I visited a specialist maker of arc welding cells that sells through dealers to small fabrication shops. They need a six-axis robot arm for MIG/MAG welding, delivered on its own stand with wire feeder and torch. Each cell has two tables: the arm welds at one while the operator loads the other.

What they asked for:
- 1,200 a year, at a factory cost of €11,000 or less without the control cabinet.
- 6 kg at the tool face, centred up to 80 mm ahead of it and 80 mm off its axis, at 3 g. The reach is 1373 mm from the waist axis to the wrist centre, which their cells are laid out for.
- The arm also carries up to 12 kg of wire feeding gear, at 2 g.
- Wire of 0.8 to 1.2 mm, soft aluminium included; 350 A at 60% duty.
- A half turn between the tables within 2 s, and return to a point within ±0.15 mm at the tool face.
- Shoulder joint 800 to 1050 mm above the floor. The stand bolts down within a 550 mm square. Total mass is 280 kg at most.
- Tool face to ISO 9409-1-40-4-M6. The cabinet stands apart and supplies 200 V servo power and 24 V for holding.
- If power fails, the arm must stay where it is. If the control fails and a main joint overruns, only cheap parts may be spoilt.
- Spatter and conductive wire dust are everywhere. Welding current must not find its way into the arm.
- Dealers' fitters have hand tools and a hoist. They must be able to change a motor or the wiring with the arm on its stand, and restore its zero without measuring equipment.
- Cables should last three years of two-shift work.

Our side: we machine and assemble heavy metal parts. Tooling money for the whole arm is €150,000, and two fitters with one hoist build each arm.

---

**What the arm has to hold**

1. **Worst pose.** The arm is level and stretched out. I budget 20 kg for the upper arm, 18 for the elbow, 9 for the forearm and 4 for the wrist, plus 12 kg of feeding gear and 6 kg at the tool. About the shoulder that is 45 kg m × 9.81 = 440 N m, about the elbow 140 N m. At 3 g these become 1,320 and 420 N m. The bend axis sees 22 N m at rest and 66 N m at 3 g.

**Layout: six axes without a linkage**

2. **Elbow motor at the elbow.** A parallel linkage would keep motor and reducer down at the shoulder. They weigh 3.2 + 4.7 kg, and at 560 mm they cost only 43 N m of the shoulder's 600. The linkage adds bearings and stands in the way when the arm folds back, so it loses. A one-sided upper arm carries the elbow.

3. **Lengths.** The shoulder lies 160 mm ahead of the waist, the upper arm is 560 mm, and the forearm is 640 mm long and 130 mm above the elbow axis. Reach is 160 + 560 + √(640² + 130²) = 1373 mm. A 500 mm pedestal puts the shoulder at 940 mm.

4. **Twist motor in the wrist.** Driving the last axis from the forearm needs bevel gears and couples two axes. A 0.9 kg motor about 95 mm from the bend axis costs 0.8 N m of 31, so it goes in line in a long wrist body. That body is wider than the fork's gap and lies 30 mm above the bend axis, so the bend range is unequal: at most 120° up, and 140° down.

5. **Feeder on the elbow.** On the turret the torch cable would grow by the upper arm's length and flex at the elbow too, which makes soft wire more likely to jam. On the elbow, 12 kg costs 66 N m at the shoulder.

**Drives**

6. **Three motor frames serve six axes**, to keep cost down; dealers stock five versions, as sockets and lengths differ. Rated torque is motor torque × ratio × efficiency (0.8 cycloidal, 0.7 strain wave), capped by the reducer.

| Axis | Motor | Ratio | Rated / peak, N m | Speed |
|---|---|---|---|---|
| Waist | 750 W | 120 | 230 / 680 | 170°/s |
| Shoulder | 1.3 kW | 121 | 600 / 1500 | 190°/s |
| Elbow | 750 W | 121 | 230 / 610 | 190°/s |
| Roll | 150 W | 96 | 32 / 74 | 370°/s |
| Bend | 150 W | 100 | 31 / 70 | 375°/s |
| Twist | 100 W | 50 | 11 / 33 | 600°/s |

7. **Hollow waist.** A motor on the waist axis would push the harness outside, to sweep 340°. Instead the motor stands off the axis, above a hollow reducer, and drives it by a 26 to 96 tooth pair. Tooth play of 0.12 mm at 72 mm radius, divided by 32.5, is 0.08 mm at the tool face.

8. **Forearm bearing.** The roll reducer has no output bearing. A 70 × 100 × 13 crossed roller bearing carries the forearm, and the reducer carries torque only.

**Structure and joints**

9. **Iron below, aluminium above.** Base and turret are cast iron: no motor has to lift them. The arm's links are A356, treated to T6 by an outside firm. In iron these castings would weigh 2.7 times as much, which would eat into the shoulder's 160 N m of spare rated torque and into the 280 kg limit.

10. **Hub screws.** Six M14 at 60 kN hold the upper arm to the shoulder reducer. Friction gives 60 kN × 0.15 × 0.296 m (the sum of their radii) = 2,660 N m against a 1,500 N m peak. Hardened 28 mm washers keep the pressure on the aluminium to 137 MPa, under its 165 MPa yield. Six M10 do the same at the elbow.

11. **Stops that give first.** Soft S355 pins in polyurethane sleeves stand beyond the ranges of the three main axes. At the shoulder, 1,500 N m at 183 mm is 8.2 kN; an 18 mm pin struck 23 mm above its root yields at 8.6 kN (345 MPa at this diameter). It should bend before a casting breaks, and is drawn out by its M6 thread.

**Welding current, wires and hoses**

12. **Current stays outside.** 350 A at 60% heats like 271 A, so a 95 mm² cable runs up the arm's back to a brass socket inside the feeder's plastic frame. A 16 mm thick phenolic adapter insulates the torch from the tool flange, with separate screws and dowels on each side. The feeder stands on acetal with bushed screws, because wire dust bridges its frame. So does the cable's coupling on the turret, whose own foot would be a single insulation. Its brass and the torch plug's nut carry welding voltage within a hand's reach, so a plastic cover closes over the coupling, and a rubber one, which slides back, over the nut.

13. **Harness.** It rises loose in a braid through the waist, sharing 170° over about 330 mm (515°/m), then passes through two smooth sleeves and the hollow upper arm. It comes out backward with its connector plate. The forearm has its own harness, parted behind the elbow cover.

14. **Zero without instruments.** On every axis a plain key or pin enters both links. The encoder cell is changed from outside with the controller on.

**Making it at 1,200 a year**

- Large castings: sand cast, which keeps tooling cheap; milled where they join other parts and drilled in jigs. Cores form the cable ways and motor wells.
- Hood, connector box and covers: gravity die cast, for repeatable thin walls; they need draft.
- Flanges, trunnions, tubes and shafts: turned from bar.
- Sheet brackets and motor plates: laser cut, with one bend at most.
- Pedestal: sawn square tube between two plasma cut plates, welded.
- Bought: motors, reducers, bearings, seals, belts, feeder, shock sensor and torch.

**Assembly and service**

1. Weld and paint the pedestal.
2. Join waist reducer, turret, base and cable tube on the bench; hoist them on.
3. Fit the waist motor, the shoulder drive and then the upper arm.
4. Build the elbow with its two drives on the bench; screw it to the arm.
5. Add the neck and the fork with wrist and forearm harness; thread the main harness; add the twist drive.
6. Fit adapter, shock sensor and torch; close the connector box and the elbow.
7. Fit the feeder, grease, set the zeros, close fork and hood, fit the welding cable, cover its coupling and test the brakes.

Two eye bolts lift the robot off its pedestal, with the shoulder at -55° and the elbow at 80°, which brings its centre of mass under them; in other poses it may tip.

**Check against the brief**

- 6 kg with its offsets, and 12 kg of feeding gear: the drives hold them on estimated masses, the bend axis most tightly with 66 of 70 N m, so the wrist is to be weighed. Castings, bearings and feeder bracket: to be tested.
- Reach 1373 mm, as asked: met. Shoulder at 940 mm, between 800 and 1050: met.
- Floor plate 480 mm square, inside the 550 allowed: met; the connector box overhangs it behind.
- Mass: 238 kg estimated against 280; to be weighed.
- Half turn: 180/170 + 0.26 s of ramp = 1.3 s with about 60 kg m²; to be timed.
- ±0.15 mm: to be tested.
- Wire sizes: met by the feeder's rating; soft aluminium to be tested. 350 A at 60%: torch and coupling are rated 350 A; heating to be tested.
- Cabinet supply: met for motors and brakes. The cabinet must also give 5 V for the encoders and 24 V for feeder and gas valve, which is still to be agreed. Tool face: met in its diameters and hole circle; its depths are to be checked against the standard.
- Power failure: the motor of every joint has a spring brake; holding to be tested. Overrun: to be tested.
- Spatter and stray current: covers and double insulation are there, to be tested; the heating test must include the covers of the coupling and of the torch plug's nut. The welding source's cable must have a plug whose own insulating sleeve closes the back of the coupling's cover.
- Service and zeroing on the stand with hand tools: provided for, to be tried with a dealer. Each motor takes its joint's brake with it. Before its screws come out, the forearm must hang from the hoist by a strap if it is the shoulder's or elbow's, and the wrist must hang down if it is the roll's or bend's. Building with two fitters and one hoist: to be tried and timed, to see how many such pairs 1,200 a year takes.
- Cable life: missed for programs that fold the elbow far back every cycle. There the upper hose bends on about 56 mm and touches the arm, and the welding cable wears early. That cable is also bent tightly at the shoulder's forward end. The twist motor's leads close to about 14 mm at full upward bend, where 16 is usual. Before release the controller must be set to end the travel of elbow, shoulder and bend short of these positions, at angles to be found on the first arm; the stop pins can stay. This costs working room close to the stand and low in front of it; whether the torch still reaches every weld on both tables is to be checked on the cells' drawings. The waist's 515°/m is above the ±360°/m common for screened robot cable: the encoder cables' maker must confirm it, or the free length must grow. Elsewhere, to be tested; the waist braid must never be tied between its ends. The model still has the full travel at elbow, shoulder and bend.
- Cost and tooling: not costed; before release, quotes for all pieces and tools, and our own machining and assembly hours, must be added up against €11,000 an arm and €150,000. Three motor frames, sand castings, one motor plate for two axes and one size of wrist reducer set serve them. The hose fittings, the coupling's foot and cover and the torch plug's nut cover have special shapes and would need tools of their own.

design.py (build123d, millimetres) builds the pieces and their assembly, and ends with product, the parts list, where each made piece names the folder of its shop programs. Its other words: bodies: what moves as one, the first standing still; joins: how the copies of a body hold; joints: a tree, each at 0 in the pose drawn; couples: gears, screws, belts and cables; cables: drawn only; order: each copy with the way it comes from, and how far; show: about six seconds of the product at work; stands: false if it is held, hung or bolted down; mounted: what a wall, door or bench holds; yearly: how many are made in a year; spec: the ratings, loads, sizes and flows of such a product; drives: what moves each axis; tools: tool points with their payload; unit: two parts of one bought reducer or screw; harnesses: wires and cables with their ends, holds and runs, cut to length. Part 1 of 5:

FILE: design.py
"""Six-axis arc welding robot, 6 kg payload, 1373 mm reach, on its pedestal with wire feeder and torch."""
import math
from functools import cache
from typing import NamedTuple

from build123d import *


# Skeleton. Each link is drawn in its own frame: x forward, y to the robot's left, z up, with the arm square.
PEDESTAL_H = 500
SHOULDER_X, SHOULDER_Z = 160, 440
ARM_L = 560
ROLL_Z = 130
FOREARM_L = 640
TWIST_Z = 30
FLANGE_X = 205
WAIST, SHOULDER, ELBOW, ROLL, BEND, TWIST = 44, -6, 53, -45, 45, -85
RANGES = {"waist": (-170, 170), "shoulder": (-90, 155), "elbow": (-170, 80), "roll": (-195, 195), "bend": (-120, 140), "twist": (-360, 360)}

# Shop practice. Cap screws are of class 12.9 and set with thread lock; the joints of covers, glands, plugs and the wrist's gear chambers are bedded in sealant.
DRAFT = 1.5
STOCK = 2.5  # on cast faces that are machined
LEAD_IN = 0.5
EDGE_BREAK = 0.3  # on the open machined edges of base, turret and upper arm; smaller pieces are tumbled. Neither is drawn
SEAL_LEAD_IN, SEAL_SLOPE = 1, 30  # the cone over which an O-ring or a seal enters its bore
PLAY = 0.04  # off the diameter of a pilot
TIGHT = 0.012  # of the ring of a ball bearing that turns against its load (k5, M6); the other ring is a push fit
PUSH = 0.01  # off a journal (g6), or on a seat (G7)
PINCH = 0.15  # by which the flange bearing's seat is short: twice its width's tolerance, so that the seal cap always clamps it
SHIM_T, NIP = 0.5, 0.02  # the other clamps of crossed roller bearings seat on metal, and each shim is chosen so that its ring is nipped by this much
FACE_CORD, FACE_GROOVE = 1.5, 1.15  # O-rings between flat faces, squeezed 23%
PITCH, FINE_PITCH = {3: 0.5, 4: 0.7, 5: 0.8, 6: 1, 8: 1.25, 10: 1.5, 12: 1.75, 14: 2, 16: 2}, 1.5
TAP_DRILL = {3: 2.5, 4: 3.3, 5: 4.2, 6: 5, 8: 6.8, 10: 8.5, 12: 10.2, 16: 14}
CLEAR = {3: 3.4, 4: 4.5, 5: 5.5, 6: 6.6, 8: 9, 10: 11, 14: 15, 16: 18}
HEAD = {3: 5.5, 4: 7, 5: 8.5, 6: 10, 8: 13, 10: 16, 14: 21, 16: 24}  # ISO 4762
SOCKET = {3: 2.5, 4: 3, 5: 4, 6: 5, 8: 6, 10: 8, 14: 12, 16: 14}
WASHER = {3: (3.2, 12, 1), 4: (4.3, 9, 1.5), 6: (6.4, 12, 1.6), 8: (8.4, 16, 1.6), 10: (10.5, 25, 4), 14: (15, 28, 4)}  # bore, outside, thickness
WAYS = {"+X": Vector(1, 0, 0), "-X": Vector(-1, 0, 0), "+Y": Vector(0, 1, 0), "-Y": Vector(0, -1, 0), "+Z": Vector(0, 0, 1), "-Z": Vector(0, 0, -1)}
UP = (Align.CENTER, Align.CENTER, Align.MIN)
DOWN = (Align.CENTER, Align.CENTER, Align.MAX)


class Servo(NamedTuple):
    """An AC servo motor with brake and encoder; lengths count from the flange's face."""
    square: float
    flange: float
    pilot: float
    pcd: float
    screw: int
    shaft: float
    shaft_l: float
    key: float
    stator_l: float
    brake_l: float
    length: float
    cap: float
    pilot_l: float
    end_tap: int
    sockets: tuple  # across the shells for power and encoder


class Cycloid(NamedTuple):
    """A two-stage cycloidal reducer; lengths count from the carrier's face."""
    carrier: float
    bore: float
    length: float
    pilot: float
    flange: float
    flange_from: float
    flange_to: float
    pcd: float
    screws: int
    screw: int
    out_screw: int


class Stop(NamedTuple):
    """An end stop: a soft steel pin in a polyurethane sleeve. It bears the drive's peak torque; in a crash at speed it bends before a casting gives, and is drawn out and renewed."""
    pin: float
    depth: float
    sleeve: float
    height: float
    head: float = 3
    bush: float = 26  # DIN 179: it spreads the pin's load in the casting


LARGE_STOP, SMALL_STOP = Stop(18, 36, 30, 32), Stop(16, 36, 24, 24)
LARGE_SERVO = Servo(130, 12, 110, 145, 8, 22, 45, 6, 100, 136, 166, 96, 6, 8, ((24, 24), (14, 14)))
MEDIUM_SERVO = Servo(80, 8, 70, 90, 6, 19, 35, 6, 84, 116, 138, 66, 3, 6, ((16, 12), (12, 9)))
SMALL_SERVO = Servo(60, 5.5, 50, 70, 4, 8, 20, 0, 34, 52, 72, 36, 3, 3, ((12, 9), (11, 14)))
SEALED_SERVO = MEDIUM_SERVO._replace(sockets=LARGE_SERVO.sockets)  # it stands in the open
LONG_SERVO = SMALL_SERVO._replace(stator_l=46, brake_l=64, length=84)
MOTOR_THREAD = {6: 14, 8: 15}  # how deep a casting is tapped for a motor's screws
WAIST_RV = Cycloid(160, 65, 66, 188, 222, 22, 46, 206, 8, 8, 10)
SHOULDER_RV = Cycloid(140, 38, 76, 160, 190, 20, 44, 175, 16, 8, 14)
ELBOW_RV = Cycloid(100, 32, 65, 120, 145, 17, 37, 133, 12, 6, 10)

# Strain wave component set, size 17, from the circular spline's face on the cup's side
SET_OD, SET_W, SET_PCD, SET_SCREWS, SET_CUP, SET_DEPTH, SET_BOSS_T, SET_BOSS_PCD, SET_BORE, SET_HUB = 60, 6.5, 54, 12, 43, 21.5, 3.5, 19, 11, 4.5
CUP_SCREW, CUP_PIN, CUP_PIN_L, CUP_PIN_OUT, CUP_PINS = 5, 3, 12, 3.3, [(0, -10.75), (0, 10.75)]  # six screws and two dowels in the cup's boss
CUP_PIN_SLIP = 0.1  # the dowels only pass through the clamp ring, which the tool flange's neck centres
# Strain wave hollow unit, size 20, from its seat
UNIT_OD, UNIT_FLANGE, UNIT_PCD, UNIT_BODY, UNIT_DEPTH, UNIT_OUT, UNIT_IN, UNIT_BORE, UNIT_OUT_PCD, UNIT_IN_PCD = 90, 8, 84, 74, 25.5, 19, 31.5, 21, 46, 27.5
UNIT_PILOT, UNIT_PILOT_L, UNIT_RECESS = 34, 4, UNIT_OD + 1  # its output is centred in the roll clamp
# Bearings and seals: bore, outside, width
SLEEVE_BEARING, ROLL_BEARING, BEND_BEARING, INPUT_BEARING, FLANGE_BEARING = (60, 78, 10), (70, 100, 13), (50, 65, 7), (10, 22, 6), (30, 55, 10)
TUBE_SEAL, FLANGE_SEAL, DECK_RING, HUB_RING = (50, 72, 8), (35, 52, 7), 70, 44
BEND_SHIM, INPUT_SPACER = (50.1, 55, 0.5), (10.1, 13, 2.5)
CIRCLIP_T, CIRCLIP_GROOVE, CIRCLIP_W, CIRCLIP_EDGE = 1, 23, 1.1, 1.5  # DIN 472, 22 x 1
# Dowels: diameter, length, and how far they stand out
FOOT_DOWEL, CARRIER_DOWEL, NECK_DOWEL, NOSE_DOWEL, TOOL_DOWEL, TORCH_DOWEL = (12, 24, 10), (8, 16, 7), (4, 12, 5), (4, 16, 10), (6, 12, 6), (5, 12, 5)
DIAMOND_PLAY, DIAMOND_LAND = 0.03, 0.2  # off a diamond pin's head, and its lands' width in diameters: the hole may lie 0.075 nearer or further
DIAMOND_TIGHT = 0.02  # on its ground shank (p6), so that it cannot turn
CARRIER_PINS = {WAIST_RV: (62, 11), SHOULDER_RV: (0, 52), ELBOW_RV: (0, 40)}
# Each axis is at zero when a gauge enters both its links: a pin at shoulder, elbow and bend, a key at waist, roll and twist
ARM_GAUGE, BEND_GAUGE, WRIST_GAUGE = 6, 3, 4
# Gears and HTD 3M belts: teeth
MODULE, PINION_TEETH, GEAR_TEETH, BACKLASH = 1.5, 26, 96, 0.06
BELT_PITCH, BELT_W, BELT_LAND, PULLEY_HUB, PULLEY_SET_Z, PULLEY_L, PULLEY_GAP = 3, 6, 0.38, 4.5, 2.8, 13, 7
ROLL_TEETH, BEND_TEETH = (40, 48, 85), (24, 24, 107)


def belt_centres(small, large, belt):
    mean = (belt - (small + large) / 2) * BELT_PITCH / 4
    return mean + math.sqrt(mean ** 2 - ((large - small) * BELT_PITCH / math.pi) ** 2 / 8)


# Pedestal
TOP_PLATE, TOP_T, COLUMN, COLUMN_WALL, COLUMN_R = 380, 20, 360, 6, 18
PLATE_CHAMFER = 1  # on the cut edges that a hand meets
FLOOR_PLATE, FLOOR_T, ANCHOR_PITCH, ANCHOR_HOLE, VENT = 480, 15, 420, 22, 200

# Base
FOOT, FOOT_T, FOOT_PITCH, FOOT_SEAT, DRUM_R, DRUM_H, DRUM_WALL = 360, 25, 300, 15, 176, 140, 9
DECK_FROM, DECK_TO, BASE_BACK, BOX_BACK, BOX_Z, BOX_W, BOX_H, BOX_FLANGE = 75, 98, -220, -335, 80, 184, 104, 8
TUBE_BORE, TUBE_FLANGE, TUBE_FLANGE_T, TUBE_PCD, TUBE_TOP, TUBE_TIP, TUBE_CONE = 42, 80, 5, 66, 216, 46, 7
LINER_BORE, LINER_COLLAR, LINER_COLLAR_T, LINER_FROM, LINER_FLARE = 34, 45, 4, 64, 8
FOOT_PINS, WAIST_STOP_R, WAIST_STOP_Z, CARRIER_TURN = [(-110, -150), (110, 150)], 199, 124, -10
PORT, DRAIN_Z, FILLER_Z = 14, 86, 174  # the waist reducer's grease ports
BOARD_W, BOARD_H, BOARD_T, BOARD_Z, BOARD_LIFT = 100, 38, 1.6, 103, 8
BOARD_HOLES = [(x, y) for x in (-45, 45) for y in (-14, 14)]

# Turret
SKIRT_R, SKIRT_FROM, TURRET_TOP, TURRET_WALL, BARREL_R, TOWER_NEAR, POCKET_Y = 182, 144, 268, 8, 122, -112, -75
TOWER_FAR, GEAR_Z, GEAR_W, SLEEVE_PCD, MOTOR_DECK = 12, 173, 12, 78, 210
WAIST_MOTOR_X = -MODULE * (PINION_TEETH + GEAR_TEETH) / 2
GLAND_X, GLAND_Z, TOWER_BACK, DOG_TIP, DOG_HALF, DOG_ROOT = 95, 298, 25, 208, 13, 16
FRONT_STOP, BACK_STOP, STOP_BOSS = (166, 257), (28, 291), 52
PASSAGE_FROM, PASSAGE_TO, PASSAGE_TOP = -36, -2, 345  # from the hood into the tower
PASSAGE_FLARE = 5  # each edge of the hood's notch leans over 3 degrees, as the die shuts off on it
PLATFORM_BACK, PLATFORM_NEAR, PLATFORM_FAR, PLATFORM_FROM = -180, -136, 96, 192
WAIST_BOSS = 42  # half the width of the waist motor's boss
GAS_INLET, GAS_THREAD, GAS_TAIL = (PLATFORM_BACK, -72, 240), 12, 16  # the gas comes to the turret with the welding cable, so that no hose twists in the waist
POST_X, POST_Y, FAR_POST_Y, POST_TOP, POST_WEB, POST_R = 6, -80, 112, 434, 22, 16  # the near eye clears the upper arm by 8 at whatever angle it seats
HOOD_BACK, HOOD_FRONT, HOOD_NEAR, HOOD_FAR, HOOD_TOP, HOOD_FLANGE, HOOD_WALL = -158, 22, -60, 75, 404, 6, 5
SHELF_Z, SHELF_Y, SHELF_FROM, SHELF_TO, SHELF_DROP, SHELF_T = 264, -184, -200, -36, 78, 3

# Upper arm: outlines (x, z) of its front and back edge, at the widest line and at the ridge
ARM_IN, ARM_WIDEST, ARM_RIDGE, ARM_SEAT, ARM_WALL = -115, -135, -200, -118, 10
LOWER_HUB_R, UPPER_HUB_R, LOWER_FLOOR, UPPER_FLOOR = 101, 71, -146, -140
ARM_FRONT = [(80, 77), (63, 125), (48, 178), (36, 250), (31, 330), (36, 405), (47, 465), (59, 510)]
ARM_BACK = [(-85, 535), (-104, 475), (-121, 400), (-132, 320), (-136, 240), (-132, 165), (-121, 90), (-109, 30)]
RIDGE_FRONT = [(20, 60), (0, 120), (-16, 183), (-27, 255), (-29, 330), (-23, 405), (-9, 465), (7, 510)]
RIDGE_BACK = [(-43, 525), (-65, 470), (-87, 400), (-99, 320), (-102, 240), (-94, 165), (-74, 90), (-55, 35)]
LOWER_RAMP, UPPER_RAMP = (0, 110, 78, 180, LOWER_FLOOR), (ARM_L, 246, 46, 130, UPPER_FLOOR)  # hub, heading, from, to, floor
HUB_SCREWS = [(s * x, z) for s in (-1, 1) for x, z in ((41, -31), (45, 0), (41, 31))]
SHOULDER_ZERO, ELBOW_ZERO, ZERO_SEAT, RIM_NOTCH = (46, 109), (31, -79), -148, (10, -139, -93)  # x and z from each hub
CLIP_SPOTS = [(-106, 193, -12), (-88, 424, 16)]  # the welding cable's x and z, and its lean
CLIP_REACH, WELD_CABLE_D = 21, 20
HOSE_D, HOSE_BORE, HOSE_LEAN, HOSE_MOUTH = 36, 29, 12, 30
BEND_ANGLE, BEND_TURN, BEND_KNEE, BEND_NECK, BEND_SPIGOT = 45, 20, 8, 25, 32  # the angled fitting on the elbow
BEND_FOOT_T, BEND_FOOT_HOLES = 4, [(-14, -21), (-14, 21)]

# Elbow
ELBOW_R, BLOCK_BACK, BLOCK_FRONT, BLOCK_NEAR, BLOCK_LOW, BLOCK_TOP = 82, 5, 142, -60, 68, 196
BLOCK_FAR, ELBOW_FACE, ELBOW_PARTING, LEDGE_X, UNIT_X, ROLL_MOTOR_RISE, COVER_BACK = 110, -20, -30, 60, 105, 6, -46
ROLL_MOTOR_Y = math.sqrt(belt_centres(*ROLL_TEETH) ** 2 - ROLL_MOTOR_RISE ** 2)
INLET, ELBOW_STOP, STOP_LUG, NIPPLE_ANGLE, SIDE_PLUG = (36, -46, 134), (96, 48), 46, 156, (94, BLOCK_NEAR + 4, 177)
RETAINER_W, RETAINER_H, RETAINER_T, ROLL_ZERO_R = 112, 116, 7.8, 50.5
RETAINER_SCREWS = [(i * y, j * z) for y, z in ((34, 48), (48, 34)) for i in (-1, 1) for j in (-1, 1)]
CEILING, ROLL_TIE_X, ROLL_POST_L = 185.5, 28, 45
PLATE_T, PLATE_SHIFT, PLATE_HOLES = 5, 1, [(-38, -13), (-38, 13), (41, -21), (41, 21)]  # wrist motor plate
FEEDER_TILT, FEEDER_T, FEEDER_HALF, WIRE_Z = 24, 5, 45, 52

# Forearm
NECK_FROM, NECK_TO, NECK_D, NECK_PILOT, NECK_PCD, NECK_SEAT, NECK_SQUARE, NECK_FLANGE, NECK_PITCH = 162, 440, 106, 66, 90, 177, 86, 10, 68
NECK_CURVE = [(175, 52), (215, 45.5), (260, 39.5), (315, 37.5), (375, 38.5), (NECK_TO - NECK_FLANGE, 42)]  # x, radius
FORK_R, FORK_HALF, FORK_GAP, FORK_NOSE, FORK_PAD = 45, 55, 31, 455, 46
BELT_COVER, CABLE_COVER = (25, 10), (17, 6)  # height, and that of the screw seats
BEND_MOTOR_X = FOREARM_L - belt_centres(*BEND_TEETH)
COVER_SCREWS = [(462, 0), (584, -36), (584, 36), (FOREARM_L + 36, 0)]
TRUNNION_D, TRUNNION_FLANGE, TRUNNION_T, TRUNNION_PCD, SPLINE_Y, CAP_T = 64, 80, 4, 72, 40, 9

# Wrist
WRIST_BARREL_R, WRIST_HALF, WRIST_R, WRIST_RING, WRIST_FACE, WRIST_PCD = 41, 29, 46, 102, 133, 92
WRIST_BORE, TWIST_MOTOR_X, SPLINE_X = 82, 129.5, 149.5
NOSE_FROM, NOSE_TO, NOSE_FLANGE, NOSE_D, SEAL_CAP_T, SEAL_CAP_PCD = 138, 184, 6, 76, 8.5, 65
TOOL_D, TOOL_PCD, TOOL_PILOT = 50, 40, 25  # ISO 9409-1-40-4-M6


# ---------------------------------------------------------------- features
class Cut(NamedTuple):
    """Machined features of one kind, entered at the spots from the side named by way."""
    name: str
    kind: str  # face, pocket, bore, drill, tap or ream
    way: object
    spots: list
    size: object  # a diameter or thread, or length, width and corner radius
    depth: float = 0
    over: float = 0  # metal above the spot that goes too
    rough: float = 0  # the hole that is there before
    fit: bool = False  # a seat, with a lead-in
    sealed: bool = False  # a seat that an O-ring or a seal enters
    island: float = 0  # a pilot that is left standing
    through: bool = False
    fine: bool = False  # the thread of a gland or plug
    pointed: bool = False  # a passage that ends in the drill's point

    @property
    def pitch(self):
        return FINE_PITCH if self.fine else PITCH[self.size]

    @property
    def mouth(self):
        """The lead-in's width, and its angle to the axis."""
        return (SEAL_LEAD_IN, SEAL_SLOPE) if self.sealed else (LEAD_IN, 45)

    @property
    def core(self):
        return self.size - FINE_PITCH if self.fine else TAP_DRILL[self.size]


def toward(way):
    return WAYS[way] if isinstance(way, str) else Vector(way).normalized()


def facing(way, spot=(0, 0, 0)):
    """The plane at a spot whose normal points along way."""
    z = toward(way)
    x = Vector(0, 1, 0) if abs(z.X) > 0.99 else Vector(1, 0, 0)
    return Plane(origin=spot, x_dir=x - z * x.dot(z), z_dir=z)


def at(spot, way="+Z", turn=0):
    return facing(way, spot).location * Rot(0, 0, turn)


def spread(way, centre, offsets):
    return [facing(way, centre).from_local_coords(p) for p in offsets]


def ring(way, centre, pcd, count, start=0):
    return spread(way, centre, [polar(pcd / 2, start + 360 * k / count) for k in range(count)])


def grid(way, centre, length, width):
    return spread(way, centre, [(i * length / 2, j * width / 2) for i, j in ((-1, -1), (1, -1), (1, 1), (-1, 1))])


def polar(radius, angle, centre=(0, 0)):
    return centre[0] + radius * math.cos(math.radians(angle)), centre[1] + radius * math.sin(math.radians(angle))


def outline(*corners):
    """A face from corners (x, y) or (x, y, radius)."""
    area = sum(a[0] * b[1] - a[1] * b[0] for a, b in zip(corners, corners[1:] + corners[:1]))
    with BuildSketch() as sketch:
        Polygon(*[c[:2] for c in corners[::1 if area > 0 else -1]], align=None)
        for corner in corners:
            if len(corner) > 2:
                fillet(sketch.vertices().sort_by_distance((*corner[:2], 0))[0], corner[2])
    return sketch.face()


def oblong(x0, x1, y0, y1, radius=0):
    return outline(*[(x, y, radius) if radius else (x, y) for x, y in ((x0, y0), (x1, y0), (x1, y1), (x0, y1))])


def disc(diameter, centre=(0, 0)):
    return Pos(*centre) * Face(Wire.make_circle(diameter / 2))


def turned(*profile):
    """A solid of revolution about z from corners (radius, z)."""
    with BuildPart() as part:
        revolve(Plane.XZ * outline(*profile), Axis.Z)
    return part.part


def side(y):
    """The plane at y on which a sketch reads as (x, z); it looks toward -y."""
    return Plane.XZ.offset(-y)


def drafted(face, ahead, behind=0, edge=0):
    """A cast body drawn from its parting face, with rounded edges at its ends."""
    with BuildPart() as part:
        for amount in filter(None, (ahead, -behind)):
            extrude(face, abs(amount), dir=face.normal_at() * math.copysign(1, amount), taper=DRAFT) if amount > 0 else extrude(-face, -amount, taper=DRAFT)
        for amount in filter(None, (ahead, -behind) if edge else ()):
            fillet(part.faces().sort_by(Axis((0, 0, 0), face.normal_at() * amount))[-1].edges(), edge)
    return part.part


def drill_depth(cut):
    """How deep the tap drill goes at its full diameter."""
    return cut.depth + (0 if cut.through else 2.5 * cut.pitch)


def cutter(cut):
    """The room that one feature takes, along z from its spot."""
    if isinstance(cut.size, tuple):
        length, width, radius = cut.size
        return Solid.extrude(Pos(0, 0, -cut.depth) * oblong(-length / 2, length / 2, -width / 2, width / 2, radius), (0, 0, cut.depth + cut.over))
    r, inner, low, top = cut.size / 2, cut.island / 2, -cut.depth, cut.over + 0.01
    if cut.kind == "tap" and not cut.through:
        core, end = cut.core / 2, -drill_depth(cut)
        return turned((0, top), (r, top), (r, low), (core, low), (core, end), (0, end - 0.6 * core))
    if cut.pointed:
        return turned((0, top), (r, top), (r, low), (0, low - 0.6 * r))
    if cut.fit:
        width, slope = cut.mouth
        seat = [(r + width, 0), (r, -width / math.tan(math.radians(slope))), (r, low), (inner, low)]
        return turned((inner, top), (r + width, top), *seat) if cut.over else turned((inner, 0), *seat)
    return turned((inner, top), (r, top), (r, low), (inner, low))


def machine(cuts):
    """Cuts the features out of the part that is being built."""
    for cut in cuts:
        tool = cutter(cut)
        with Locations(*[at(spot, cut.way) for spot in cut.spots]):
            add(tool, mode=Mode.SUBTRACT)


def named(cuts, name):
    return next(cut for cut in cuts if cut.name == name)


def reducer_seat(rv, x, z, cored):
    """The features that take a cycloidal reducer's case from the upper arm's side"""
    flange_y = ARM_SEAT + rv.flange_to
    return [Cut("barrel face", "face", "-Y", [(x, TOWER_NEAR, z)], rv.flange + 70, over=STOCK + 1, rough=rv.flange - 8),
            Cut("reducer recess", "bore", "-Y", [(x, TOWER_NEAR, z)], rv.flange + 3, flange_y - TOWER_NEAR, rough=rv.flange - 4),
            Cut("reducer pilot", "bore", "-Y", [(x, flange_y, z)], rv.pilot, rv.length - rv.flange_to - 6, rough=cored, fit=True, sealed=True),
            Cut("reducer threads", "tap", "-Y", ring("-Y", (x, flange_y, z), rv.pcd, rv.screws, 180 / rv.screws), rv.screw, 2 * rv.screw + 2)]


def dowel_seat(name, way, spots, dowel):
    """The holes that a dowel is tapped into."""
    d, length, out = dowel
    return Cut(name, "ream", way, spots, d, length - out)


def dowel_socket(name, way, spots, dowel):
    """The holes that go over it."""
    d, _, out = dowel
    return Cut(name, "ream", way, spots, d, out + 1)


def stop_seat(stop, way, spots, pad, over=STOCK + 1.5):
    return [Cut("stop face", "face", way, spots, pad, over=over), Cut("stop bore", "bore", way, spots, stop.bush, stop.depth, fit=True)]


def zero_slot(way, spot, length, width, depth):
    return Cut("zero slot", "face", way, [spot], (length, width, min(length, width) / 2), over=depth)


def grease_port(y, z, length):
    """A passage from the far side to the waist reducer, tapped for a plug"""
    return [Cut("grease passage", "drill", "+Y", [(0, y, z)], PORT - FINE_PITCH, length, over=0.5, pointed=True), Cut("grease port", "tap", "+Y", [(0, y, z)], PORT, 12, over=0.5, fine=True)]


def ring_pocket(name, way, spot, bore):
    """A shallow pocket against whose wall an O-ring lies"""
    return Cut(name, "bore", way, [spot], bore + 2 * FACE_CORD, FACE_GROOVE)


def motor_seat(servo, way, spot, depth, rough):
    """The features that take a motor on a grease chamber; its threads stay blind"""
    return [Cut("motor O ring seat", "bore", way, [spot], servo.pilot + 4, FACE_GROOVE, rough=rough),
            Cut("motor pilot", "bore", way, [Vector(spot) - WAYS[way] * FACE_GROOVE], servo.pilot, depth - FACE_GROOVE, rough=rough, fit=True),
            Cut("motor threads", "tap", way, ring(way, spot, servo.pcd, 4, 45), servo.screw, MOTOR_THREAD[servo.screw])]


# ---------------------------------------------------------------- base
BOX_SCREWS = grid("-X", (BASE_BACK, 0, BOX_Z), BOX_W + 18, BOX_H - 30)
BOARD_PLACE = Plane(origin=(BASE_BACK - BOARD_LIFT, -14, BOARD_Z), x_dir=(0, -1, 0), z_dir=(-1, 0, 0)).location
TIE_PITCH, BASE_TIE, MAST_Y, EARTH = 20, (54, 57), 42, (BASE_BACK, -76, 104)


def on_drum(name, kind, angle, z, size, depth):
    """A hole square through the drum's wall."""
    radius = DRUM_R - 1 - 2.5 * (z - FOOT_T - 9) / (DRUM_H - FOOT_T - 9)
    return Cut(name, kind, (*polar(1, angle), 0), [(*polar(radius + 0.1, angle), z)], size, depth, through=True)


DRUM_THREADS = [on_drum("drum thread", "tap", angle, z, 6, 12) for angle, z in ((-95, 61), (-95, 130), (0, 48))]
BASE_CUTS = [
    Cut("sole", "face", "-Z", [(-22, 0, 0)], (FOOT + 52, FOOT + 8, 0), over=STOCK + 1),
    Cut("side reliefs", "face", "-Z", [(0, s * (FOOT / 2 + 5), 5) for s in (-1, 1)], (150, 30, 10), over=5),
    Cut("front relief", "face", "-Z", [(FOOT / 2 + 5, 0, 5)], (30, 150, 10), over=5),
    Cut("deck underside", "face", "-Z", [(0, 0, DECK_FROM)], 240, over=STOCK + 1),
    Cut("tube O ring seat", "bore", "-Z", [(0, 0, DECK_FROM)], TUBE_SEAL[0] + 4, FACE_GROOVE),
    Cut("tube threads", "tap", "-Z", ring("-Z", (0, 0, DECK_FROM), TUBE_PCD, 4, 45), 5, 11),
    dowel_socket("foot dowel holes", "-Z", [(*spot, 0) for spot in FOOT_PINS], FOOT_DOWEL),
    Cut("tooling threads", "tap", "+Z", ring("+Z", (0, 0, DECK_TO - 3), 280, 4, 45), 6, 11, through=True),
    *[on_drum("drain hole", "drill", angle, DECK_TO + 0.5, CLEAR[6], 20) for angle in (65, 120)],  # what falls on the deck runs off outside
    *DRUM_THREADS,
    *grease_port(DRUM_R - 2.5, DRAIN_Z, 142),
    Cut("grease sump", "drill", "+Z", [(0, 31, DECK_TO - FACE_GROOVE)], 6, 9, pointed=True),
    Cut("carrier pilot", "bore", "+Z", [(0, 0, DECK_TO + 5)], WAIST_RV.carrier, 5, over=1, fit=True),
    ring_pocket("carrier O ring seat", "+Z", (0, 0, DECK_TO), DECK_RING),
    Cut("tube bore", "bore", "+Z", [(0, 0, DECK_TO - FACE_GROOVE)], TUBE_SEAL[0], DECK_TO - DECK_FROM, fit=True),
    Cut("carrier holes", "drill", "+Z", ring("+Z", (0, 0, DECK_TO), 125, 9, CARRIER_TURN), CLEAR[10], DECK_TO - DECK_FROM),
    dowel_seat("carrier dowel hole", "+Z", [(*CARRIER_PINS[WAIST_RV], DECK_TO)], CARRIER_DOWEL),
    Cut("foot counterbores", "bore", "+Z", grid("+Z", (0, 0, FOOT_T), FOOT_PITCH, FOOT_PITCH), 28, FOOT_T - FOOT_SEAT, over=1),
    Cut("foot holes", "drill", "+Z", grid("+Z", (0, 0, FOOT_SEAT), FOOT_PITCH, FOOT_PITCH), CLEAR[16], FOOT_SEAT),
    *stop_seat(LARGE_STOP, "+Z", [(-WAIST_STOP_R, 0, WAIST_STOP_Z)], (LARGE_STOP.sleeve + 3, 76, 10), over=15),  # sunk, so that the dog strikes 20 above the pin's root, with room for it to bend
    zero_slot("+Z", (DRUM_R - 7, 0, DRUM_H - 5), 20, ARM_GAUGE, 5),
    Cut("box face", "face", "-X", [(BASE_BACK, 0, DRUM_H / 2)], (240, DRUM_H + 10, 0), over=6),
    Cut("box threads", "tap", "-X", BOX_SCREWS, 6, 14),
    Cut("board threads", "tap", "-X", [(BOARD_PLACE * Pos(x, y, -BOARD_LIFT)).position for x, y in BOARD_HOLES], 3, 7),
    Cut("earth thread", "tap", "-X", [EARTH], 5, 11),
    Cut("tie threads", "tap", "-X", [(BASE_BACK, BASE_TIE[0] + y, BASE_TIE[1]) for y in (0, TIE_PITCH)], 5, 10),
]


@cache
def base_body():
    with BuildPart() as part:
        add(drafted(Plane.XY.offset(-STOCK) * oblong(-FOOT / 2, FOOT / 2, -FOOT / 2, FOOT / 2, 26), FOOT_T + STOCK, edge=4))
        add(turned((0, 10), (DRUM_R + 2, 10), (DRUM_R + 1.5, FOOT_T + 4, 3), (DRUM_R - 1, FOOT_T + 9, 6), (DRUM_R - 3.5, DRUM_H, 2), (DRUM_R - 1.5 - DRUM_WALL, DRUM_H, 2),
                   (DRUM_R - 3.5 - DRUM_WALL, DECK_TO - 3, 6), (96, DECK_TO - 3, 4), (88, DECK_TO + 5), (0, DECK_TO + 5)))
        add(drafted(Plane.XY.offset(-STOCK) * outline((BASE_BACK - 5, -114, 5), (-120, -114), (-153, -64), (-165, 0), (-153, 64), (-120, 114), (BASE_BACK - 5, 114, 5)), DRUM_H - 2 + STOCK))
        add(drafted(Plane.XY.offset(DRAIN_Z) * oblong(-12, 12, 86, DRUM_R - 7), 13))  # rib over the grease passage
    return part.part


@cache
def base_room():
    r = DRUM_R - 1 - DRUM_WALL
    with BuildPart() as part:
        add(turned((0, -30), (r - 2, -30), (r, -STOCK), (r - 2, DECK_FROM + 10, 8), (116, DECK_FROM + 10, 4), (112, DECK_FROM - STOCK), (0, DECK_FROM - STOCK)))
        extrude(Plane.YZ.offset(-130) * oblong(-80, 42, 36, 78, 12), BASE_BACK + 100)  # cable window, inside the box's rim
        extrude(Plane.XY.offset(DECK_FROM - STOCK) * oblong(-12, 12, 100, DRUM_R), 20, mode=Mode.SUBTRACT)  # rib under the grease passage
    return part.part


@cache
def make_base():
    with BuildPart() as part:
        add(base_body())
        add(base_room(), mode=Mode.SUBTRACT)
        machine(BASE_CUTS)
    return part.part


PLATE_SCREWS = grid("-X", (BOX_BACK, 0, BOX_Z - 6), 148, 56)
BOX_CUTS = [
    Cut("joint face", "face", "+X", [(BASE_BACK, 0, BOX_Z)], (BOX_W + 50, BOX_H + 14, 0), over=STOCK + 1),
    Cut("flange holes", "drill", "+X", BOX_SCREWS, CLEAR[6], BOX_FLANGE),
    Cut("plate face", "face", "-X", [(BOX_BACK, 0, BOX_Z)], (BOX_W, BOX_H, 0), over=STOCK + 1),
    Cut("plate threads", "tap", "-X", PLATE_SCREWS, 4, 6, through=True),
]


@cache
def box_body():
    low, high, w = BOX_Z - BOX_H / 2, BOX_Z + BOX_H / 2, BOX_W / 2
    with BuildPart() as part:
        loft([Plane.YZ.offset(BASE_BACK) * oblong(-w, w, low, high, 12), Plane.YZ.offset(BOX_BACK - STOCK) * oblong(4 - w, w - 4, low + 3, high - 15, 12)])
        loft([Plane.YZ.offset(x) * oblong(-w - 18 + i, w + 18 - i, low - 2 + i, high + 2 - i, 10) for x, i in ((BASE_BACK + STOCK, 0), (BASE_BACK - BOX_FLANGE, 0.4))])
        add(box_room(), mode=Mode.SUBTRACT)
    return part.part


def box_room():
    low, high, w = BOX_Z - BOX_H / 2, BOX_Z + BOX_H / 2, BOX_W / 2
    with BuildPart() as part:
        loft([Plane.YZ.offset(BASE_BACK + STOCK) * oblong(5 - w, w - 5, low + 5, high - 4.5, 8), Plane.YZ.offset(BOX_BACK + 6) * oblong(9 - w, w - 9, low + 8, high - 19, 8)])
        fillet(part.faces().sort_by(Axis.X)[0].edges(), 2)
        add(drafted(facing("-X", (BOX_BACK + 6, 0, BOX_Z - 6)) * oblong(-67, 67, -31, 31, 10), 6 + STOCK))  # window
    return part.part


@cache
def make_connector_box():
    with BuildPart() as part:
        add(box_body())
        machine(BOX_CUTS)
    return part.part


# ---------------------------------------------------------------- turret
HOOD_SCREWS = [(HOOD_BACK - 9, -50), (HOOD_BACK - 9, 50), (-110, HOOD_FAR + 9), (8, HOOD_FAR + 9)]
SHELF_SCREWS = [(x, -124, SHELF_Z) for x in (-155, -75)]
VENT_WAY = (*polar(1, 58)[:1], 0, polar(1, 58)[1])
SHOULDER_VENT = Vector(SHOULDER_X, -34, SHOULDER_Z) + Vector(VENT_WAY) * (BARREL_R - 1)
TURRET_CUTS = [
    Cut("sole", "face", "-Z", [(0, 0, SKIRT_FROM)], 2 * DOG_TIP + 4, over=5.2, rough=WAIST_RV.pilot - 10),
    zero_slot("-Z", (SKIRT_R + 6, 0, SKIRT_FROM + 3), 52, ARM_GAUGE, 3),
    Cut("waist pilot", "bore", "-Z", [(0, 0, SKIRT_FROM)], WAIST_RV.pilot, 18, rough=WAIST_RV.pilot - 6, fit=True, sealed=True),
    Cut("sleeve bearing seat", "bore", "-Z", [(0, 0, GEAR_Z + 15)], SLEEVE_BEARING[1] + PUSH, SLEEVE_BEARING[2], over=1, rough=56, fit=True),
    Cut("seal seat", "bore", "-Z", [(0, 0, GEAR_Z + 25)], TUBE_SEAL[1], TUBE_SEAL[2] + 1, rough=56, fit=True, sealed=True),
    Cut("waist threads", "tap", "-Z", ring("-Z", (0, 0, SKIRT_FROM), WAIST_RV.pcd, WAIST_RV.screws, 22.5), 8, 18),
    *reducer_seat(SHOULDER_RV, SHOULDER_X, SHOULDER_Z, SHOULDER_RV.pilot - 6),
    Cut("gland face", "face", "-Y", [(GLAND_X, POCKET_Y + 1.5, GLAND_Z)], 50, over=2),
    Cut("gland thread", "tap", "-Y", [(GLAND_X, POCKET_Y + 1.5, GLAND_Z)], 32, 10, through=True, fine=True),
    *stop_seat(LARGE_STOP, "-Y", [(x, TOWER_NEAR, z) for x, z in (FRONT_STOP, BACK_STOP)], STOP_BOSS + 2),
    Cut("zero hole", "ream", "-Y", [(SHOULDER_X + SHOULDER_ZERO[0], TOWER_NEAR, SHOULDER_Z + SHOULDER_ZERO[1])], ARM_GAUGE, 10),
    Cut("shoulder motor face", "face", "+Y", [(SHOULDER_X, TOWER_FAR, SHOULDER_Z)], 190, over=STOCK + 1, rough=100),
    *motor_seat(LARGE_SERVO, "+Y", (SHOULDER_X, TOWER_FAR, SHOULDER_Z), 25, LARGE_SERVO.pilot - 6),
    Cut("power gland thread", "tap", "+Y", [(GLAND_X - 28, TOWER_FAR - 1, GLAND_Z + 8)], 16, 9, through=True, fine=True),
    Cut("signal gland thread", "tap", "+Y", [(GLAND_X, TOWER_FAR - 1, GLAND_Z - 4)], 12, 9, through=True, fine=True),
    Cut("waist motor face", "face", "+Z", [(WAIST_MOTOR_X, 0, MOTOR_DECK)], (88, 88, 10), over=4),
    Cut("pinion well", "bore", "+Z", [(WAIST_MOTOR_X, 0, MOTOR_DECK)], 48, 41),
    *[cut._replace(name="waist " + cut.name) for cut in motor_seat(MEDIUM_SERVO, "+Z", (WAIST_MOTOR_X, 0, MOTOR_DECK), 4, 48)],
]
TURRET_JIG = [
    Cut("hood threads", "tap", "+Z", [(x, y, TURRET_TOP) for x, y in HOOD_SCREWS], 5, 10, through=True),
    Cut("shelf threads", "tap", "+Z", SHELF_SCREWS, 6, 12),
    Cut("tie threads", "tap", "+Z", [(0, y, MOTOR_DECK + 3) for y in (MAST_Y, MAST_Y + TIE_PITCH)], 5, 10),
    Cut("mount thread", "tap", "+Z", [(-22, -42, MOTOR_DECK + 3)], 4, 8),
    Cut("gas thread", "tap", "-X", [GAS_INLET], GAS_THREAD, TURRET_WALL, through=True, fine=True),
    Cut("accessory thread", "tap", "-Y", [(-40, POST_Y - POST_WEB / 2 + 2, 288)], 6, 10),
    Cut("eye threads", "tap", "+Z", [(POST_X, y, POST_TOP) for y in (POST_Y, FAR_POST_Y)], 12, 24),
    Cut("shoulder vent", "tap", VENT_WAY, [SHOULDER_VENT], 6, 52, over=1, through=True),
    Cut("shoulder grease inlet", "tap", "-X", [(SHOULDER_X - BARREL_R + 1, -34, SHOULDER_Z)], 6, 52, over=1, through=True),
    *grease_port(SKIRT_R, FILLER_Z, 101),
]


def tower_side(inset=0):
    """The tower seen from the side, up to the middle of its barrel."""
    barrel = (SHOULDER_X, SHOULDER_Z)
    return outline((TOWER_BACK + inset, 150 + inset), (290, 150 + inset), (290, SHOULDER_Z - 30), barrel, polar(BARREL_R - 4 - inset, 185, barrel), (TOWER_BACK + inset, 400, 20))


def tower_reach(inset=0):
    """The tower's front grows out of the skirt as a cone about the waist axis."""
    return turned((0, 160), (SKIRT_R - 6 - inset, 160), (SKIRT_R + 9 - inset, 172, 20), (SKIRT_R + 12 - inset, 236, 90), (277 - inset, SHOULDER_Z - 30), (277 - inset, SHOULDER_Z), (0, SHOULDER_Z))


def tower_facet(inset=0):
    """What the facet behind the barrel takes off the tower."""
    plane = Plane(origin=(TOWER_BACK, TOWER_NEAR + 2, 350), x_dir=(10, 0, -3), z_dir=(3, -14, 10))
    with BuildPart() as part:
        extrude(plane.offset(-inset) * oblong(-60, 120, -10, 120), 80)
    return part.part


def stop_dog():
    """It meets the waist's stop, and its flanks run into the skirt round the stop's sleeve."""
    root = DOG_HALF + DOG_ROOT
    centre = math.sqrt((SKIRT_R + DOG_ROOT - 0.5) ** 2 - root ** 2)
    with BuildPart() as part:
        add(drafted(side(0) * outline((170, SKIRT_FROM - 2.5), (DOG_TIP, SKIRT_FROM - 2.5), (DOG_TIP, SKIRT_FROM + 24, 4), (170, SKIRT_FROM + 56)), root, root))
        for s in (-1, 1):
            extrude(oblong(centre - DOG_ROOT, DOG_TIP + 40, s * DOG_HALF, s * 3 * root, DOG_ROOT), TURRET_TOP, mode=Mode.SUBTRACT)
    return part.part


@cache
def turret_body():
    hub = (SHOULDER_X, SHOULDER_Z)
    with BuildPart() as tower:
        add(drafted(side(0) * tower_side(), -TOWER_NEAR - 2, TOWER_FAR - 1))
        add(Rot(0, 0, 180) * tower_reach(), mode=Mode.INTERSECT)
        loft([side(POCKET_Y) * outline((52, 266, 10), (150, 250, 10), (176, 262, 10), (222, 368, 10), (110, 345, 10), (52, 300, 10)),
              side(TOWER_NEAR) * outline((44, 263, 10), (150, 246, 10), (177, 260, 10), (225, 371, 10), (109, 349, 10), (44, 301, 10))], mode=Mode.SUBTRACT)
        add(tower_facet(), mode=Mode.SUBTRACT)
    with BuildPart() as part:
        add(turned((0, SKIRT_FROM - 6), (SKIRT_R, SKIRT_FROM - 6), (SKIRT_R, 238, 24), (140, 257, 30), (0, TURRET_TOP - 1)))
        extrude(Plane.YZ * outline((-190, SKIRT_FROM - 1.5), (0, SKIRT_FROM - 4.9), (190, SKIRT_FROM - 1.5), (190, 100), (-190, 100)), 200, both=True, mode=Mode.SUBTRACT)  # draft on the sole
        extrude(facing((*polar(1, -46), 0), (*polar(SKIRT_R - 2.3, -46), 171)) * oblong(-40, 40, -7, 7), 3, taper=-30, mode=Mode.SUBTRACT)  # flat in the skirt
        add(tower.part)
        with Locations(at((SHOULDER_X, 0, SHOULDER_Z), "+Y")):
            add(turned((0, TOWER_NEAR - STOCK), (BARREL_R - 3, TOWER_NEAR - STOCK), (BARREL_R, 0), (BARREL_R - 0.4, TOWER_FAR - 0.5, 6), (92, TOWER_FAR - 0.5), (90, TOWER_FAR + STOCK), (0, TOWER_FAR + STOCK)))
        for spot, root in ((FRONT_STOP, -30), (BACK_STOP, -72)):
            add(drafted(side(root) * disc(STOP_BOSS, spot), root - TOWER_NEAR + STOCK))
        add(drafted(side(-72) * oblong(BACK_STOP[0] - 22, BACK_STOP[0] + 12, TURRET_TOP - 6, BACK_STOP[1]), 36))  # the back stop's boss stands on the platform
        add(drafted(side(0) * Pos(*hub) * disc(24, SHOULDER_ZERO), STOCK - TOWER_NEAR, 5))  # rib for the zero hole
        add(stop_dog())
        with BuildPart() as platform:
            extrude(Plane.XY.offset(PLATFORM_FROM) * oblong(PLATFORM_BACK, 28, PLATFORM_NEAR, PLATFORM_FAR, 14), TURRET_TOP - PLATFORM_FROM)
            extrude(Plane.XY.offset(SHELF_Z) * oblong(-200, 40, -150, -109), 10, mode=Mode.SUBTRACT)
            extrude(Plane.XY.offset(180) * outline((-60, -137), (40, -137), (40, -108), (-15, -108)), 100, mode=Mode.SUBTRACT)
        with BuildPart() as frame:  # carries the lifting eye
            with BuildSketch(side(POST_Y + POST_WEB / 2)):
                add(outline((-172, 260), (30, 260), (30, 305), (POST_X, 305), (POST_X, 408), (-98, 305, 10), (-172, 305, 6)))
                add(outline((-72, 309, 4), (-6, 309, 5), (-6, 374, 4)), mode=Mode.SUBTRACT)
            extrude(amount=POST_WEB)
            extrude(side(POST_Y - POST_WEB / 2 + 2) * oblong(-166, -28, 278, 298, 4), 2, mode=Mode.SUBTRACT)  # sunk panel
        extrude(side(FAR_POST_Y + POST_WEB / 2) * outline((-74, 250), (POST_X, 250), (POST_X, 380)), POST_WEB)
        with Locations(*[(POST_X, y) for y in (POST_Y, FAR_POST_Y)]):
            add(turned((0, 252), (14, 252), (14, POST_TOP - 30), (POST_R, POST_TOP - 24), (POST_R, POST_TOP), (0, POST_TOP)))
    return part.part


@cache
def turret_rooms():
    """The hollow for the cables, the waist gear chamber and the shoulder gear chamber"""
    wall, flange_y = TURRET_WALL, ARM_SEAT + SHOULDER_RV.flange_to
    with BuildPart() as tower:
        extrude(side(TOWER_FAR - 1 - wall) * tower_side(wall + 2), TOWER_FAR - POCKET_Y - 2 * wall - 3)
        add(Rot(0, 0, 180) * tower_reach(wall), mode=Mode.INTERSECT)
        add(tower_facet(wall), mode=Mode.SUBTRACT)
        extrude(Plane.XY.offset(225) * disc(600), -100, mode=Mode.SUBTRACT)
        extrude(side(20) * disc(2 * BARREL_R - 44, (SHOULDER_X, SHOULDER_Z)), 140, mode=Mode.SUBTRACT)
    with BuildPart() as hollow:
        add(turned((0, MOTOR_DECK + 3), (96, MOTOR_DECK + 3, 10), (115, 176, 10), (115, SKIRT_FROM + 9, 6), (SKIRT_R - wall, SKIRT_FROM + 9, 6), (SKIRT_R - wall, 233, 18), (138, 249, 24), (0, 257)))
        extrude(Plane.XY.offset(SKIRT_FROM) * oblong(WAIST_MOTOR_X - WAIST_BOSS, -50, -WAIST_BOSS, WAIST_BOSS, 10), MOTOR_DECK + 3 - SKIRT_FROM, mode=Mode.SUBTRACT)
        extrude(Plane.XY.offset(SKIRT_FROM) * oblong(-12, 12, 90, SKIRT_R), FILLER_Z + 12 - SKIRT_FROM, mode=Mode.SUBTRACT)  # rib round the grease passage
        extrude(side(45) * outline((SKIRT_R - 26, SKIRT_FROM), (SKIRT_R, SKIRT_FROM), (SKIRT_R, SKIRT_FROM + 60), (SKIRT_R - 26, SKIRT_FROM + 20)), 90, mode=Mode.SUBTRACT)  # pad behind the stop dog
        extrude(Plane.XY.offset(MOTOR_DECK + 6) * oblong(-173, 20, -104, 89, 8), TURRET_TOP - MOTOR_DECK - 16)
        add(tower.part)
        extrude(Plane.XY.offset(240) * oblong(HOOD_BACK + 12, 18, HOOD_NEAR + HOOD_WALL, HOOD_FAR - HOOD_WALL, 12), TURRET_TOP - 239)  # opening under the hood
        extrude(Plane.YZ.offset(10) * oblong(PASSAGE_FROM, PASSAGE_TO, 235, PASSAGE_TOP, 12), 32)
    waist = turned((0, 110), (WAIST_RV.pilot / 2 - 3, 110), (WAIST_RV.pilot / 2 - 3, SKIRT_FROM + 16), (84, SKIRT_FROM + 16), (83, GEAR_Z + 15, 4), (28, GEAR_Z + 15), (28, MOTOR_DECK + 5), (0, MOTOR_DECK + 5))
    shoulder = at((SHOULDER_X, 0, SHOULDER_Z), "+Y") * turned((0, -145), (SHOULDER_RV.flange / 2 - 3, -145), (SHOULDER_RV.flange / 2 - 1, flange_y - STOCK), (SHOULDER_RV.pilot / 2 - 3, flange_y - STOCK),
                                                              (SHOULDER_RV.pilot / 2 - 3, -12, 8), (LARGE_SERVO.pilot / 2 - 3, -12), (LARGE_SERVO.pilot / 2 - 3, TOWER_FAR + STOCK), (LARGE_SERVO.pilot / 2 - 4, 45), (0, 45))
    return hollow.part, waist, shoulder


@cache
def make_turret():
    with BuildPart() as part:
        add(turret_body())
        add(turret_rooms(), mode=Mode.SUBTRACT)
        machine(TURRET_CUTS + TURRET_JIG)
    return part.part


HOOD_CUTS = [
    Cut("joint face", "face", "-Z", [(-78, 8, TURRET_TOP)], (210, 186, 0), over=STOCK + 1),
    Cut("flange holes", "drill", "-Z", [(x, y, TURRET_TOP) for x, y in HOOD_SCREWS], CLEAR[5], HOOD_FLANGE),
]

def hood_form(inset):
    low, lean = TURRET_TOP - STOCK, 4
    with BuildPart() as part:
        extrude(side(100) * outline((HOOD_BACK + inset, low), (HOOD_FRONT - inset, low), (HOOD_FRONT - lean - inset, HOOD_TOP - inset, 12 - inset), (-86 + inset / 3, HOOD_TOP - inset, 50 - inset),
                                    (HOOD_BACK + 3 + inset, 356 - inset / 2, 24 - inset)), 200)
        extrude(Plane.YZ.offset(-200) * outline((HOOD_NEAR + inset, low), (HOOD_FAR - inset, low), (HOOD_FAR - lean - inset, 420), (HOOD_NEAR + lean + inset, 420)), 300, mode=Mode.INTERSECT)
        fillet([e for e in part.edges() if abs(e.center().Y) > 40 and e.center().Z > low + 1], 11 - inset)
    return part.part


def hood_notch():
    """The cable way to the tower"""
    with BuildPart() as part:
        extrude(Plane.YZ.offset(5) * outline((PASSAGE_FROM - PASSAGE_FLARE, 260), (PASSAGE_TO + PASSAGE_FLARE, 260), (PASSAGE_TO, PASSAGE_TOP, 12), (PASSAGE_FROM, PASSAGE_TOP, 12)), 30)
    return part.part


@cache
def hood_body():
    with BuildPart() as part:
        add(hood_form(0))
        add(drafted(Plane.XY.offset(TURRET_TOP - STOCK) * oblong(HOOD_BACK - 18, HOOD_FRONT + 1, HOOD_NEAR - 1, HOOD_FAR + 18, 3), HOOD_FLANGE + STOCK))
        add(hood_form(HOOD_WALL), mode=Mode.SUBTRACT)
        add(hood_notch(), mode=Mode.SUBTRACT)
    return part.part


@cache
def make_motor_hood():
    with BuildPart() as part:
        add(hood_body())
        machine(HOOD_CUTS)
    return part.part


@cache
def make_hood_seal():
    """A foam strip round the cable way, drawn at its free thickness, of which the tower takes three tenths"""
    near, far, top, width = PASSAGE_FROM - PASSAGE_FLARE, PASSAGE_TO + PASSAGE_FLARE, PASSAGE_TOP + 3, 8
    with BuildPart() as part:
        extrude(Plane.YZ.offset(HOOD_FRONT - 4) * (oblong(near - width, far + width, 200, top + width, 12 + width) - oblong(near, far, 180, top, 12)), 12, dir=(1, 0, 0))
        extrude(Plane.XY.offset(TURRET_TOP) * outline((0, -80), (TOWER_BACK + 4.4, -80), (TOWER_BACK + 2, TOWER_FAR), (0, TOWER_FAR)), 100, mode=Mode.INTERSECT)
        add(hood_body(), mode=Mode.SUBTRACT)
    return part.part


# ---------------------------------------------------------------- upper arm
def ramp_plane(ramp):
    """The slope that rises from a hub's floor to the ridge; x points uphill, and the origin is its middle."""
    hub, heading, start, end, floor = ramp
    low, high = (Vector(polar(s, heading)[0], y, hub + polar(s, heading)[1]) for s, y in ((start, floor), (end, ARM_RIDGE)))
    uphill = (high - low).normalized()
    return Plane(origin=(low + high) / 2, x_dir=uphill, z_dir=Vector(0, -1, 0) + uphill * uphill.Y)


def clip_place(x, z, lean):
    return at((x, ARM_RIDGE, z), "-Y", -lean)


ELBOW_FOOT_HOLES = [(33, 25), (-30, -26)]
ZERO_HOLES = [(x, ZERO_SEAT, hub + z) for (x, z), hub in ((SHOULDER_ZERO, 0), (ELBOW_ZERO, ARM_L))]
ARM_CUTS = [
    Cut("lower carrier pilot", "bore", "+Y", [(0, ARM_IN, 0)], SHOULDER_RV.carrier, ARM_IN - ARM_SEAT, over=STOCK + 1, fit=True),
    Cut("upper carrier pilot", "bore", "+Y", [(0, ARM_IN, ARM_L)], ELBOW_RV.carrier, ARM_IN - ARM_SEAT, over=STOCK + 1, fit=True),
    *[ring_pocket("carrier O ring seat", "+Y", (0, ARM_SEAT, z), HUB_RING) for z in (0, ARM_L)],
    Cut("lower hub holes", "drill", "+Y", [(x, ARM_SEAT, z) for x, z in HUB_SCREWS], CLEAR[14], ARM_SEAT - LOWER_FLOOR),
    Cut("upper hub holes", "drill", "+Y", ring("+Y", (0, ARM_SEAT, ARM_L), 66, 6), CLEAR[10], ARM_SEAT - UPPER_FLOOR),
    Cut("lower counterbores", "bore", "-Y", [(x, LOWER_FLOOR, z) for x, z in HUB_SCREWS], WASHER[14][1] + 1, 6, over=1),
    Cut("upper counterbores", "bore", "-Y", ring("-Y", (0, UPPER_FLOOR, ARM_L), 66, 6), WASHER[10][1] + 1, 6, over=1),
    Cut("lower jacking threads", "tap", "-Y", [(s * 64, LOWER_FLOOR, s * 15) for s in (-1, 1)], 6, ARM_SEAT - LOWER_FLOOR, through=True),
    Cut("upper jacking threads", "tap", "-Y", ring("-Y", (0, UPPER_FLOOR, ARM_L), 80, 2, 150), 6, ARM_SEAT - UPPER_FLOOR, through=True),
    Cut("zero seats", "face", "-Y", ZERO_HOLES, 20, over=26),
    Cut("zero holes", "ream", "-Y", ZERO_HOLES, ARM_GAUGE, ARM_IN - ZERO_SEAT, through=True),
    Cut("rim notch", "face", "-Y", [RIM_NOTCH], (20, 20, 5), over=22),
    Cut("rim thread", "tap", "-Y", [Vector(RIM_NOTCH) + (-4, 0, 3)], 4, 8),
    *[Cut(f"{name} grease outlet", "tap", "-Y", [(0, floor, z)], 6, ARM_SEAT - floor, through=True) for name, floor, z in (("lower", LOWER_FLOOR, 0), ("upper", UPPER_FLOOR, ARM_L))],
    dowel_seat("carrier dowel holes", "+Y", [spot for rv, z in ((SHOULDER_RV, 0), (ELBOW_RV, ARM_L)) for spot in spread("+Y", (0, ARM_SEAT, z), [CARRIER_PINS[rv]])], CARRIER_DOWEL),
    Cut("clip threads", "tap", "-Y", [(clip_place(*spot) * Pos(CLIP_REACH, 0)).position for spot in CLIP_SPOTS], 6, ARM_WALL + 8, through=True),
]
ARM_JIG = [Cut("hose elbow threads", "tap", tuple(ramp_plane(ramp).z_dir), [ramp_plane(ramp).from_local_coords(p) for p in ELBOW_FOOT_HOLES], 5, ARM_WALL + 2, through=True) for ramp in (LOWER_RAMP, UPPER_RAMP)]


def arm_outline(front, back, lower, upper, inset=0):
    """Two hubs of those radii, joined by the bowed edges."""
    lower, upper, top = lower - inset, upper - inset, (0, ARM_L)
    a, b, c, d = polar(lower, 20), polar(upper, -17, top), polar(upper, 158, top), polar(lower, 192)
    with BuildSketch() as sketch:
        with BuildLine():
            ThreePointArc(d, (0, -lower), a)
            Spline(a, *[(x - inset, z) for x, z in front], b, tangents=(polar(1, 110), polar(1, 73)))
            ThreePointArc(b, (0, ARM_L + upper), c)
            Spline(c, *[(x + inset, z) for x, z in back], d, tangents=(polar(1, 248), polar(1, 282)))
        make_face()
    return sketch.face()


@cache
def arm_body():
    widest = (ARM_FRONT, ARM_BACK, LOWER_HUB_R, UPPER_HUB_R)
    with BuildPart() as part:
        loft([side(ARM_IN) * arm_outline(*widest, 2), side(ARM_WIDEST) * arm_outline(*widest), side(ARM_RIDGE) * arm_outline(RIDGE_FRONT, RIDGE_BACK, 40, 24)], ruled=True)
        fillet(part.faces().sort_by(Axis.Y)[0].edges() + part.faces().sort_by(Axis.Y)[-1].edges(), 7)
        for ramp, radius, flare in ((LOWER_RAMP, 80, 44), (UPPER_RAMP, 48, 46)):
            hub, _, start, end, floor = ramp
            with Locations(at((0, floor, hub), "-Y")):
                add(turned((0, 0), (radius, 0, 4), (radius + 10, 70), (0, 70)), mode=Mode.SUBTRACT)
            half = math.hypot(end - start, floor - ARM_RIDGE) / 2
            foot, mouth = (outline((-half + 0.5 - 9 * g, -flare - g), (half + 9, -34 - g), (half + 9, 34 + g), (-half + 0.5 - 9 * g, flare + g)) for g in (0, 8))
            loft([ramp_plane(ramp) * foot, Pos(0, -80, 0) * (ramp_plane(ramp) * mouth)], mode=Mode.SUBTRACT)
    return part.part


@cache
def arm_room():
    """The cable way inside, with a port under each hose elbow"""
    with BuildPart() as part:
        loft([side(ARM_IN - ARM_WALL) * arm_outline(ARM_FRONT, ARM_BACK, LOWER_HUB_R, UPPER_HUB_R, 13), side(ARM_WIDEST) * arm_outline(ARM_FRONT, ARM_BACK, LOWER_HUB_R, UPPER_HUB_R, 13),
              side(ARM_RIDGE + ARM_WALL) * arm_outline(RIDGE_FRONT, RIDGE_BACK, 40, 24, 5)], ruled=True)
        for ramp, boss in ((LOWER_RAMP, 98), (UPPER_RAMP, 62)):
            extrude(ramp_plane(ramp).offset(-ARM_WALL) * oblong(-300, 90, -200, 200), 150, mode=Mode.SUBTRACT)
            extrude(side(-100) * disc(2 * boss, (0, ramp[0])), 120, mode=Mode.SUBTRACT)
        for x, _, z in ZERO_HOLES:
            extrude(side(-100) * disc(40, (x + 3, z)), 120, mode=Mode.SUBTRACT)
        for ramp in (LOWER_RAMP, UPPER_RAMP):
            port = ramp_plane(ramp).origin
            with Locations(at((port.X, ARM_WIDEST, port.Z), "-Y")):
                Cone(20, 17.5, 90, align=UP)
    return part.part


@cache
def make_upper_arm():
    with BuildPart() as part:
        add(arm_body())
        add(arm_room(), mode=Mode.SUBTRACT)
        machine(ARM_CUTS + ARM_JIG)
    return part.part


# ---------------------------------------------------------------- elbow
ROLL_PLATE = Plane(origin=(LEDGE_X - PLATE_T, ROLL_MOTOR_Y, ROLL_Z + ROLL_MOTOR_RISE), x_dir=(0, 0, 1), z_dir=(1, 0, 0)).location
LID_SCREWS = [(BLOCK_BACK, y, z) for y in (-48, 104) for z in (96, 176)]
LID_SEAT, LID_GLANDS = 14, {"power": (16, 14, 112), "signal": (12, 14, 140), "feeder": (16, -16, 140), "gas": (12, -16, 112)}  # thread, y and z
NIPPLE_WAY = (polar(1, NIPPLE_ANGLE)[0], 0, polar(1, NIPPLE_ANGLE)[1])
SADDLE_SCREWS = grid("+Z", (62, 0, BLOCK_TOP), 50, 60)
ELBOW_CUTS = [
    *reducer_seat(ELBOW_RV, 0, 0, ELBOW_RV.pilot - 6),
    Cut("gland relief", "face", "-Y", [Vector(INLET) - (8, 0, 0)], (108, 64, 31), over=16),  # open to the back
    Cut("hose way", "bore", "-Y", [INLET], BEND_SPIGOT + 0.2, 11),
    Cut("hose bend threads", "tap", "-Y", [(at(INLET, "-Y", BEND_TURN) * Pos(*hole)).position for hole in BEND_FOOT_HOLES], 5, 10, through=True),
    Cut("plug recess", "face", "-Y", [SIDE_PLUG], (26, 15, 7), over=4),
    Cut("accessory thread", "tap", "-Y", [SIDE_PLUG], 6, 8),
    *stop_seat(SMALL_STOP, "-Y", [(ELBOW_STOP[0], TOWER_NEAR, ELBOW_STOP[1])], STOP_LUG),
    Cut("tooling holes", "drill", "+Y", ring("+Y", (0, ELBOW_FACE - 1, 0), ELBOW_RV.pcd, 4, 45), TAP_DRILL[6], 48),
    Cut("elbow motor face", "face", "+Y", [(0, ELBOW_FACE, 0)], 114, over=STOCK + 1, rough=60),
    *motor_seat(MEDIUM_SERVO, "+Y", (0, ELBOW_FACE, 0), 24, MEDIUM_SERVO.pilot - 6),
    Cut("front face", "face", "+X", [(BLOCK_FRONT, 0, ROLL_Z)], 170, over=6, rough=84),
    Cut("unit recess", "bore", "+X", [(BLOCK_FRONT, 0, ROLL_Z)], UNIT_RECESS, BLOCK_FRONT - UNIT_X, rough=UNIT_RECESS - 6),
    Cut("roll bearing seat", "bore", "+X", [(BLOCK_FRONT, 0, ROLL_Z)], ROLL_BEARING[1], ROLL_BEARING[2] + SHIM_T, rough=UNIT_RECESS, fit=True),
    Cut("retainer threads", "tap", "+X", spread("+X", (BLOCK_FRONT, 0, ROLL_Z), RETAINER_SCREWS), 5, 15),
    Cut("unit pilot", "bore", "+X", [(UNIT_X, 0, ROLL_Z)], UNIT_BODY, UNIT_DEPTH + 2, rough=68, fit=True),
    Cut("cover face", "face", "-X", [(BLOCK_BACK, 25, 146)], (200, 120, 10), over=6),
    Cut("plate ledge", "face", "-X", [(LEDGE_X, ROLL_MOTOR_Y, 138)], (69, 93, 10), over=STOCK + 0.5),
    Cut("cover threads", "tap", "-X", LID_SCREWS, 4, 8),
    Cut("top face", "face", "+Z", [(70, 20, BLOCK_TOP)], (160, 190, 0), over=6),
    Cut("saddle threads", "tap", "+Z", SADDLE_SCREWS, 6, 13),
    Cut("post thread", "tap", "+Z", [(ROLL_TIE_X, 0, BLOCK_TOP)], 4, BLOCK_TOP - CEILING, through=True),
]
ELBOW_JIG = [
    Cut("unit threads", "tap", "+X", ring("+X", (UNIT_X, 0, ROLL_Z), UNIT_PCD, 12), 3, 9),
    Cut("plate threads", "tap", "-X", [(ROLL_PLATE * Pos(x, y, PLATE_T)).position for x, y in PLATE_HOLES], 4, 9),
    Cut("grease inlet", "tap", NIPPLE_WAY, [Vector(NIPPLE_WAY) * (ELBOW_R - 0.5) + (0, -48, 0)], 6, 30, over=1, through=True),
    Cut("zero hole", "ream", "-Y", [(ELBOW_ZERO[0], TOWER_NEAR, ELBOW_ZERO[1])], ARM_GAUGE, 10),
]
